We send small lots of 100 mm silicon wafers to customers and carry them between our own labs.
We need a reusable foam-lined box with a lid for up to four wafers.

1. Hold one to four wafers, each 100 ± 0.5 mm across, 0.525 mm thick and 9.6 g. No wafer may touch another or anything hard, and all must be held still when the box is shut, any way up.
2. Let fingers or tweezers reach under a wafer's edge to lift it out.
3. Fit our carton compartments when shut and full: 150 mm deep, 135 mm wide and 35 mm high, over everything that sticks out.
4. Weigh no more than 125 g empty.
5. Survive an 800 mm drop in its padded carton with no broken wafer.
6. Keep the lid attached. It must open at least 100 degrees and stay open on the bench with both hands free. The box must not rock, empty or full.
7. Open bare-handed with no more than 20 N and close with no more than 40 N. It must not come open when the base is gripped or the box is turned over.
8. Whatever touches a wafer must dissipate static charge and shed little. The box must keep out coarse dust; an outer bag does the rest.
9. Stand shipping at -20 to 60 °C.
10. We buy 20,000 a year. This is a low-cost item, so price matters a good deal.
11. The maker moulds plastics and cuts foam. Its steel-rule dies stop at 12 mm of foam.

---

**What the wafers and the carton ask for**

Four wafers weigh 38 g, so weight is a small load. The loads that matter are the drop, the steady push of squeezed foam on the lid, and the short bending of whatever snaps. The 35 mm height limit shapes the layout.

**Stacking the wafers**

1. *Wafers lie flat, between foam discs.* Standing them in slots would need more than 100 mm of height against 35 mm allowed. Lying flat, each wafer is supported over its whole face.

2. *Five discs, 4 mm thick and 100.5 mm across.* Five discs put foam on both faces of all four wafers. Discs of 5 mm would add 5 mm and bring the box to 35 mm before the lid bows at all.

3. *The discs alone just fill the shut box.* A 2 mm floor pad lies on the base's floor and a 3 mm pad in the lid. The room between them is 20 mm, which is five discs. Each wafer then adds its own 0.525 mm of squeeze, 2.1 mm for four. All five discs always stay in, and a sixth, 1 mm thick, goes on top when there are only one or two wafers. Without it, one wafer would give 0.525 mm of squeeze, and five discs each 0.1 mm thin would take away 0.5 mm of that. With it, two wafers squeeze the foam by 2.05 mm, still under four wafers' 2.1 mm.

4. *The disc foam is soft,* about 3 kPa at 40% squeeze. Four wafers squeeze the discs by up to 2.1/20 = 10.5%. If pressure rose evenly with squeeze, the push would be about 3 kPa × 10.5/40 × 7,930 mm² = 6 N. Soft foams often push harder than that at a small squeeze, so I allow 10 N, to be tested on the chosen foam.

5. *A foam block forms the pocket wall.* The pocket is cut 101.4 mm across. The block is 116 mm square and the drafted base is 115.3 mm at the block's foot, so it is gripped by up to 0.36 mm a side. If all of that reached the pocket, it would still be 100.7 mm, and a 100.5 mm wafer enters with 0.2 mm to spare. The routing tolerance comes off that, and has to be agreed with the maker before release. The thinnest foam beside the pocket is 6.5 mm, at the block's top.

6. *Two opposite finger notches of 10 mm radius* lie on a diagonal, where the block is widest.

**Two shells that stay shut around springy foam**

7. *Base in black ABS, lid in clear polycarbonate.* The base has 2 mm walls below its stepped rim. The lid has 2.5 mm walls and a 2.5 mm top, because the foam pushes it up. One more millimetre on the top would add 120 × 120 × 1 mm × 1.2 g/cm³ = 17 g and take the box from 110 g to 127 g, over the limit.

8. *A lip on the lid enters a rebate in the base.* The lip is 1 mm thick at its root and 1.8 mm deep. A full stack should lift the middle of the side rims by 0.4 to 0.9 mm (an estimate to be tested), so the lip still covers the gap.

9. *The base stands on a rim around a 0.5 mm recess.* With 10 N on a 2 mm floor spanning 115 mm, the middle bows about 0.3 mm and stays off the bench.

**A hinge with no pin**

10. *Snap-in balls and eyes.* A moulded-in film hinge would put both shells in polypropylene. At about 1.4 GPa against 2.35 GPa, the 0.9 mm lift would grow to about 1.5 mm, nearly the whole lip. A metal pin adds a bought part and an operation to 20,000 boxes. Here each shell has a pair of 5 mm balls on one side and an eye with a 4.4 mm bore on the other. The hinges are 75 mm apart.

11. *The springs are the stalks.* The balls are moulded 0.18 mm too close on each side, so they stay sprung without play. Snapping in spreads each seat by 0.58 mm. The lid's stalks start in bays 1.3 mm deep in its wall, which makes them 5.8 mm long instead of 4.5 mm and about half as stiff. I estimate a peak of 43 MPa in the polycarbonate and 29 MPa in the ABS, to be tested. ABS would have no margin at 43 MPa.

12. *The bench is the opening stop.* The lid folds back 189 degrees and rests there. A stop at the hinge would work on a few millimetres of lever against the lid's 125 mm, and a light push on the lid's edge would pull the balls out. Seat friction should also hold the lid between about 55 and 120 degrees.

**A catch that thumbs can open and a grip cannot**

13. *A tongue on the lid snaps over a ridge on the base.* The overlap is 1.0 mm after the crests are rounded. The lead-in is 30 degrees from the line of travel and the holding face 40 degrees, so the catch itself closes more easily than it opens.

14. *Tongue and front wall share the bending.* The lip has 0.5 mm of play at the front wall and 0.2 mm elsewhere. The wall springs in 0.5 mm, then meets the lip, and the tongue bends the other 0.5 mm. Its strain is about 1.5 × 1.1 × 0.53/5.7² = 2.7%. Alone it would see about 5%. The same contact stops a grip on the base: the wall gives 0.5 mm and half the overlap remains.

15. *Two thumb tabs sit side by side,* one on each shell, so the thumbs push past each other. They reach 7.8 mm forward.

**Making 20,000 a year**

- Base: injection moulded, 1 degree of draft, gated on an edge to keep the underside clean. A slide forms the hinge eye, and the parting line steps down to the ridge's crest.
- Lid: injection moulded and edge-gated, with slides for the eye and for the slot behind the tongue.
- Pads and discs: conductive polyethylene foam for the pads, anti-static foam for the discs, all cut from sheet on steel-rule dies.
- Pocket block: conductive polyethylene foam, 19.5 mm thick, beyond the 12 mm dies. Two die-cut layers would leave a seam where a wafer's edge can catch, so it is routed from one block.
- Bought in: foam stock, transfer tape and outer bags.

**Putting it together**

1. Trim the gates, check the lugs, and blow shells and foam clean with ionised air.
2. Lay the floor pad in the base.
3. Press in the pocket block, step upward.
4. Tape the lid pad into the lid.
5. Snap both hinges home.
6. Add the five discs and the thin one, work the catch and bag the box.

**Check against the brief**

1. Four wafers, apart and off anything hard: met, with a 4 mm disc between neighbours and at least 6.5 mm of foam round them. Held still: to be tested for one to four, any way up, before release. Five thin discs leave three wafers 1.575 − 0.5 = 1.075 mm of squeeze, from which the pads' tolerance still comes off. With the thin disc on top, one wafer's squeeze is 0.525 + 1 = 1.525 mm. Six discs each 0.1 mm thin take away 0.6 mm and leave 0.925 mm, before the pads' own tolerance. The thin disc is one more loose part to keep.
2. Reach under an edge: two notches give the room. The disc below is as wide as the wafer, so tweezers must press its soft edge down; to be tested.
3. Size: met, 135.6 × 120 × 30 mm, about 31 mm high when full, against 150 × 135 × 35 mm.
4. Mass: met, 110 g of the 125 g allowed.
5. Drop: to be tested.
6. Lid and standing: met on the bench, where the lid opens 189 degrees (100 asked) and rests. Held off the bench, a lid pushed too far can unsnap, so there the lid's staying attached is missed. To ask the buyer before release, and before the moulds are cut: will a lid that snaps back on do, or is a strap between the shells worth an added part and operation? The strap's length and fixings would still have to be worked out, and the model doesn't have it. The floor clears the bench by about 0.2 mm when full and new. Its creep in long, warm storage is to be tested.
7. Forces: to be tested. I estimate 12 to 17 N to open, before the foam's help, and less than that plus the foam's push to close. Grip and turning over: to be tested; by geometry, 0.5 mm of overlap remains when the base is gripped.
8. Static and shedding: to be tested on the chosen foams; the path to earth is still missing (see the weak spots). Coarse dust: to be tested; the lip covers the gap if the lift estimate holds.
9. Temperature: to be tested, mainly for foam that takes a set at 60 °C.
10. Volume: the moulds and dies suit it; the router's hours are still to be checked. Price: not costed; routing the block is the slow step.
11. Die limit: met. Only sheets of 4 mm or less are die-cut, and the dies take 12 mm.

Weak spots, of which the first, third and fourth stay open and I accept the others:
- The shells insulate, so charge spreads through the foam but has no assured path to earth. The base must change to a static-dissipative plastic, with its snaps and price worked out anew.
- The hinge's hold on a part-open lid fades as the plastics relax.
- With the box held off the bench, nothing stops the lid safely; this waits on the buyer's answer.
- The tongue's strain is high for frequent use: 2.7%, where polycarbonate usually takes about 2.4%. A slot 0.5 mm deeper behind it would give 1.5 × 1.1 × 0.53/6.2² = 2.3%. That change, the catch's new force and a cycle test must come before release.
- The lid pad hides the wafers, so counting them means opening the box.

design.py (build123d, millimetres) builds the pieces and their assembly, and ends with product, the parts list, where each made piece names the folder of its shop programs. Its other words: bodies: what moves as one, the first standing still; joins: how the copies of a body hold; joints: a tree, each at 0 in the pose drawn; holds_by: the pair that keeps a setting, or hand, or load; loose: taken away before the rest moves; stops: copies that meet at the end of a range; order: each copy with the way it comes from, and how far; show: about six seconds of the product at work; yearly: how many are made in a year; spec: the ratings, loads, sizes and flows of such a product.

FILE: design.py
"""Foam-lined box for four 100 mm wafers: two moulded shells, three foam cushions and six separator discs."""
from math import asin, degrees, radians, sqrt, tan

from build123d import *


# Shells
side = 120
base_h = 25
lid_h = 5
base_wall = 2
lid_wall = 2.5  # stiff against the foam's push
floor_t = 2.5  # the lid's top, and the base's floor with its recess
draft = 1
corner_r = 2.5
edge_r = 1
inner_r = 1.5
floor_r = 0.6
sunk = 0.3  # how far lugs, ridge and tongue reach into the wall
foot_w = 2.5  # the base stands on a rim, and doesn't rock when the stack bows its floor
foot_h = 0.5

# Stepped rim: the lid's lip enters a rebate all round the base
lip_w = 1
lip_h = 1.8
lip_play = 0.2
front_play = 0.5  # the front wall springs in so far, then the lip backs it and a grip can't free the catch
lip_draft = 2
lip_lead = 0.6  # a bevel leads the lip past the sprung front wall

# Thumb tabs, one on each shell
tab_from = 6.5
tab_to = 34
tab_peak = 9
tab_reach = 8.5
tab_r = 2.5
tab_t = 2

# Hinges: each shell has a pair of balls on one side and an eye on the other
hinge_x = 37.5
hinge_back = 4.5
ball_r = 2.5
eye_w = 6
eye_r = 3.3
cheek_t = 2  # the eye is two cheeks, which spring as the balls do
eye_edge = 0.7  # spreads the balls as the hinge is snapped together
eye_bore = 4.4
ball_seat = 0.4  # how deep a ball sits in the bore, up to its flat
ball_preload = 0.18  # about 2.7 N on each seat, whose friction holds the lid part open
base_stalk_t = 2  # at the root
lid_stalk_t = 1.6
stalk_taper = 3  # evens out the strain along a stalk
stalk_h = 3.8
stalk_r = 0.6
stalk_out = 0.3  # a ball's stalk stands aside for the eye to pass
bay = 1.3  # the lid's stalks are rooted in bays of its wall, so that they are long and do most of the springing
lid_open = 73

# Catch: the lid's tongue snaps over a ridge on the base; tongue and front wall are the springs
tongue_w = 12
tongue_t = 1.1
tongue_gap = 1.4  # leaves 1 of overlap
tongue_drop = 5.5
tongue_free = 2  # depth of the slot behind the tongue
tongue_root = 4.5
tongue_taper = 5
tongue_r = 4
ridge_w = 11
barb_w = 6
tooth_h = 1.3  # ridge and barb, before their crests are rounded
crest_r = 0.4
lead_in = 30
hold_angle = 40  # opens with 12 to 17 N at the tabs; a full stack pushes here with 3 to 5

# Foam
pad_w = 113.5  # lies flat between the floor's fillets
floor_pad_t = 2
lid_pad_t = 3  # the five discs just fill the shut box, so each wafer adds its thickness to their squeeze
insert_w = 116  # grips the drafted walls
insert_t = 19.5  # stays clear of the lid pad
step_w = 0.8  # a step round the insert's top clears the lid's lip
step_h = 1.2
pocket_d = 101.4  # wafer pocket 100, for a SEMI M1 wafer of 100 x 0.525
notch_r = 10
notch_angle = 45
notch_blend = 3
disc_d = 100.5
disc_t = 4  # split to within 0.1
thin_disc_t = 1  # goes on top when there are only one or two wafers
spare_discs = 4
stack_at = Vector(124, -11, 0)
stack_step = Vector(9, 8.5, disc_t)

front = -side / 2
hinge_y = side / 2 + hinge_back
ball_x = eye_w / 2 + sqrt(ball_r**2 - (eye_bore / 2) ** 2) - ball_preload
cheek_x = (eye_w - cheek_t) / 2
lid_flat = 180 + degrees(asin((base_h - lid_h) / (hinge_y - front)))  # folded back onto the bench
tongue_face = front - tongue_gap
ridge_drop = tooth_h / tan(radians(lead_in))
barb_drop = ridge_drop + (2 * tooth_h - tongue_gap) / tan(radians(hold_angle))
insert_z = floor_t + floor_pad_t


def make_stalk(thickness, length):
    """Springy blade from the rear wall out to the hinge axis, which is x."""
    root = -length - sunk
    with BuildPart() as stalk:
        with BuildSketch():
            Trapezoid(thickness, -root, 90 - stalk_taper, align=(Align.CENTER, Align.MAX))
        extrude(amount=-stalk_h, taper=draft / 2)
        with BuildSketch(Plane.YZ):
            Polygon((root, 0), (root, -stalk_h), (stalk_r + sunk - length, -stalk_h), (0, stalk_r - ball_r), (0, 0), align=None)
        extrude(amount=thickness, both=True, mode=Mode.INTERSECT)
    return stalk.part


def make_eye(stalk_t, stalk_l):
    """Two bored cheeks, each on its stalk."""
    with BuildPart() as eye:
        with BuildSketch() as section:
            with Locations((cheek_x, eye_r / 2)):
                Rectangle(cheek_t, eye_r)
            fillet(section.vertices().group_by(Axis.Y)[-1].sort_by(Axis.X)[-1], eye_edge)
        revolve(axis=Axis.X)
        with Locations((cheek_x, 0)):
            add(make_stalk(stalk_t, stalk_l))
        Cylinder(eye_bore / 2, eye_w, rotation=(0, 90, 0), mode=Mode.SUBTRACT)
        mirror(about=Plane.YZ)
    return eye.part


def make_balls(stalk_t, stalk_l):
    """Two balls on stalks, their flats facing each other."""
    with BuildPart() as balls:
        with Locations((ball_x, 0)):
            Sphere(ball_r, rotation=(0, 90, 0))
        with Locations((ball_x + stalk_out, 0)):
            add(make_stalk(stalk_t, stalk_l))
        split(bisect_by=Plane.YZ.offset(eye_w / 2 - ball_seat - ball_preload))
        mirror(about=Plane.YZ)
    return balls.part


def make_hollow(height, wall):
    """The room inside a shell, from the rim down."""
    with BuildPart() as hollow:
        with BuildSketch():
            RectangleRounded(side - 2 * wall, side - 2 * wall, inner_r)
        extrude(amount=floor_t - height, taper=draft)
        fillet(hollow.edges().group_by(Axis.Z)[0], floor_r)
    return hollow.part


def make_shell(height, wall, stalk_t, bay_depth=0):
    """Tray with thumb tab and hinge halves, open side up, its rim in z = 0."""
    stalk_l = hinge_back + bay_depth
    with BuildPart() as shell:
        with BuildSketch():
            RectangleRounded(side, side, corner_r)
        extrude(amount=-height, taper=draft)
        fillet(shell.edges().group_by(Axis.Z)[0], edge_r)
        with BuildSketch() as tab:
            Polygon((tab_from, front + sunk), (tab_from, front), (tab_peak, front - tab_reach),
                    (tab_to, front), (tab_to, front + sunk), align=None)
            fillet(tab.vertices().sort_by(Axis.Y)[0], tab_r)
        extrude(amount=-tab_t, taper=draft)
        if bay_depth:
            with BuildSketch():
                for x, stalk_x in ((hinge_x, cheek_x), (-hinge_x, ball_x + stalk_out)):
                    with Locations((x, hinge_y)):
                        RectangleRounded(2 * (stalk_x + bay_depth) + stalk_t, 2 * stalk_l, stalk_r - sunk)
            extrude(amount=-height, taper=-draft, mode=Mode.SUBTRACT)
        add([Pos(hinge_x, hinge_y) * make_eye(stalk_t, stalk_l), Pos(-hinge_x, hinge_y) * make_balls(stalk_t, stalk_l)])
        roots = shell.edges(Select.NEW).filter_by(lambda edge: abs(edge.tangent_at().Z) > 0.9)
        fillet(roots.sort_by(Axis.X), stalk_r)
        add(make_hollow(height, wall), mode=Mode.SUBTRACT)
    return shell.part


def make_tooth(width):
    """Ridge or barb: its crest points to -y, its lead-in faces up and its holding face down."""
    rise = tooth_h + sunk
    with BuildPart() as tooth:
        with BuildSketch(Plane.YZ) as profile:
            Polygon((0, 0), (rise, -rise / tan(radians(hold_angle))), (rise, ridge_drop), (tooth_h, ridge_drop), align=None)
            fillet(profile.vertices().sort_by(Axis.X)[0], crest_r)
        extrude(amount=width / 2, both=True)
    return tooth.part


def make_base():
    rebate = side - 2 * (lid_wall - lip_w - lip_play)
    longer = front_play - lip_play
    with BuildPart() as base:
        add(make_shell(base_h, base_wall, base_stalk_t))
        with BuildSketch():  # rebate
            with Locations((0, -longer / 2)):
                RectangleRounded(rebate, rebate + longer, inner_r)
        extrude(amount=-lip_h - lip_play, taper=lip_draft, mode=Mode.SUBTRACT)
        with BuildSketch(Plane.XY.offset(-base_h)):  # recess inside the standing rim
            RectangleRounded(side - 2 * foot_w, side - 2 * foot_w, inner_r)
        extrude(amount=foot_h, taper=45, mode=Mode.SUBTRACT)
        with Locations((0, front - tooth_h, -ridge_drop)):
            add(make_tooth(ridge_w))
    return base.part


def make_tongue():
    """Rounded tongue with its barb, hung from the lid's front wall."""
    back = tongue_face - tongue_t
    lean = tongue_drop * tan(radians(draft / 2))
    root = front + sunk
    with BuildPart() as tongue:
        with BuildSketch(Plane.YZ):
            Polygon((back, 0), (back + lean, -tongue_free - sunk), (root, -tongue_root), (root, 0), (tongue_face, 0),
                    (tongue_face - lean, tongue_drop), (back + lean, tongue_drop), align=None)
            with Locations((front - tongue_gap / 2, 0)):
                SlotOverall(2 * tongue_free, tongue_gap, rotation=90, mode=Mode.SUBTRACT)
        extrude(amount=tongue_w / 2, both=True)
        with Locations(Location((0, tongue_face + tooth_h, barb_drop), 180)):
            add(make_tooth(barb_w))
        with BuildSketch(Plane.XZ) as outline:
            Trapezoid(tongue_w, tongue_drop, 90 - tongue_taper, align=(Align.CENTER, Align.MIN))
            fillet(outline.vertices().group_by(Axis.Y)[-1], tongue_r)
            Trapezoid(tongue_w, lid_h, 90 - tongue_taper, rotation=180, align=(Align.CENTER, Align.MIN))
        extrude(amount=side, mode=Mode.INTERSECT)
    return tongue.part


def make_lid():
    inside = side - 2 * lid_wall
    with BuildPart() as lid:
        add(make_shell(lid_h, lid_wall, lid_stalk_t, bay))
        with BuildSketch():  # lip
            RectangleRounded(inside + 2 * lip_w, inside + 2 * lip_w, inner_r + lip_w / 2)
            RectangleRounded(inside, inside, inner_r, mode=Mode.SUBTRACT)
        extrude(amount=lip_h, taper=lip_draft)
        tip = lid.faces().filter_by(Plane.XY).sort_by(Axis.Z)[-1]
        chamfer(tip.outer_wire().edges(), lip_lead * tan(radians(lead_in)), lip_lead, reference=tip)
        add(make_tongue())
    return lid.part


def make_pad(size, thickness):
    with BuildPart() as pad:
        with BuildSketch():
            RectangleRounded(size, size, inner_r)
        extrude(amount=thickness)
    return pad.part


def make_lid_pad():
    return make_pad(pad_w, lid_pad_t)


def make_floor_pad():
    return make_pad(pad_w, floor_pad_t)


def make_pocket_insert():
    with BuildPart() as insert:
        add(make_pad(insert_w, insert_t - step_h))
        add(make_pad(insert_w - 2 * step_w, insert_t))
        with BuildSketch(Plane.XY.rotated((0, 0, notch_angle))) as pocket:
            Circle(pocket_d / 2)
            with PolarLocations(pocket_d / 2, 2):  # finger notches
                Circle(notch_r)
            fillet(pocket.vertices().filter_by(lambda corner: abs(corner.Y) > notch_blend), notch_blend)
        extrude(amount=insert_t, mode=Mode.SUBTRACT)
    return insert.part


def make_disc(thickness=disc_t):
    with BuildPart() as disc:
        with BuildSketch():
            Circle(disc_d / 2)
        extrude(amount=thickness)
    return disc.part


def make_thin_disc():
    return make_disc(thin_disc_t)


hinge_at = (0, hinge_y, base_h)
lid_place = Location(hinge_at, (-lid_open, 0, 0)) * Location((0, -hinge_y, 0), (0, 180, 0))
disc_places = [Vector(0, 0, insert_z), *(stack_at + stack_step * i for i in range(spare_discs))]
thin_disc_place = stack_at + stack_step * spare_discs

if __name__ == "__main__":
    disc = make_disc()
    assembly = Compound(children=[
        Location((0, 0, base_h)) * make_base(),  # Base-1
        Location((0, 0, floor_t)) * make_floor_pad(),  # Floor pad-1
        Location((0, 0, insert_z)) * make_pocket_insert(),  # Pocket insert-1
        lid_place * make_lid(),  # Lid-1
        lid_place * Location((0, 0, floor_t - lid_h)) * make_lid_pad(),  # Lid pad-1
        *[Location(at) * disc for at in disc_places],  # Separator disc
        Location(thin_disc_place) * make_thin_disc(),  # Thin disc-1
    ])

discs = {f"disc {i + 1}": [f"Separator disc-{i + 1}"] for i in range(len(disc_places))}
discs["thin disc"] = ["Thin disc-1"]
lid_inward = list(Plane(lid_place).z_dir)
shut = -lid_open
up = [0, 0, 1]

product = {
    "name": "Foam-lined box for four 100 mm wafers",
    "yearly": 20000,
    "pieces": {
        "Base": {"folder": "base", "material": "ABS", "finish": "black plastic"},
        "Lid": {"folder": "lid", "material": "PC", "finish": "clear"},
        # The linings are conductive cross-linked polyethylene foam (IXPE) of about 30 kg/m3
        "Floor pad": {"folder": "floor_pad", "material": "foam", "finish": "#1c1c1e foam"},
        "Pocket insert": {"folder": "pocket_insert", "material": "foam", "finish": "#1c1c1e foam"},
        "Lid pad": {"folder": "lid_pad", "material": "foam", "finish": "#1c1c1e foam"},
        # The discs are a soft anti-static foam, about 3 kPa at 40% squeeze
        "Separator disc": {"folder": "disc", "material": "foam", "finish": "#4a4b4d foam"},
        "Thin disc": {"folder": "thin_disc", "material": "foam", "finish": "#4a4b4d foam"},
    },
    "bodies": {"base": ["Base-1"], "lid": ["Lid-1", "Lid pad-1"], **discs},
    "joins": [
        ["Pocket insert-1", "Base-1", "press"],
        ["Lid pad-1", "Lid-1", "glue"],  # clear transfer tape on the pad's back
        ["Lid-1", "Base-1", "snap"],  # only the hinges snap together, and the lid turns on them
    ],
    "joints": [
        # Friction holds the lid from about 55 to 120 degrees open; outside that it sinks, and shut it is held by the catch
        {"name": "lid", "type": "hinge", "on": "base", "moves": "lid", "at": list(hinge_at), "axis": [-1, 0, 0],
         "range": [shut, lid_flat - lid_open], "holds_by": ["Lid-1", "Base-1"]},
        *[{"name": name, "type": "slide", "on": under, "moves": name, "at": list(at), "axis": up, "range": [0, 30], "loose": True}
          for name, under, at in zip(discs, ["base", "base", *list(discs)[1:]], [*disc_places, thin_disc_place])],
    ],
    # The other stop is the bench: one at the hinges would lever the balls out of their seats
    "stops": [{"joint": "lid", "at": shut, "between": ["Lid-1", "Base-1"]}],
    "order": [
        {"put": ["Base-1"]},
        *[{"put": [copy], "from": up, "travel": 30} for copy in ("Floor pad-1", "Pocket insert-1")],
        {"group": "lid", "steps": [{"put": ["Lid-1"]}, {"put": ["Lid pad-1"], "from": lid_inward, "travel": 15}]},
        {"put": ["@lid"], "from": up, "travel": 15},
        *[{"put": copies, "from": up, "travel": 30} for copies in discs.values()],
    ],
    "show": [
        {"move": {"lid": 40}, "seconds": 0.8},
        {"move": {"disc 1": 30}, "seconds": 0.8},
        {"move": {"disc 1": 0}, "seconds": 0.8},
        {"move": {"lid": shut}, "seconds": 1.6},
        {"move": {"lid": shut}, "seconds": 0.6},
        {"move": {"lid": 0}, "seconds": 1.4},
    ],
    "spec": {
        "wafer": 100, "grams": 110, "range_c": [-20, 60], "celsius": [-20, 60],
        "drop_mm": 800,  # shut, in its padded carton
        # The insert is the pocket's wall; the wafer lies on Separator disc-1
        "mates": [["Pocket insert-1", "wafer pocket 100", [0, 0, insert_z + disc_t], up]],
    },
}
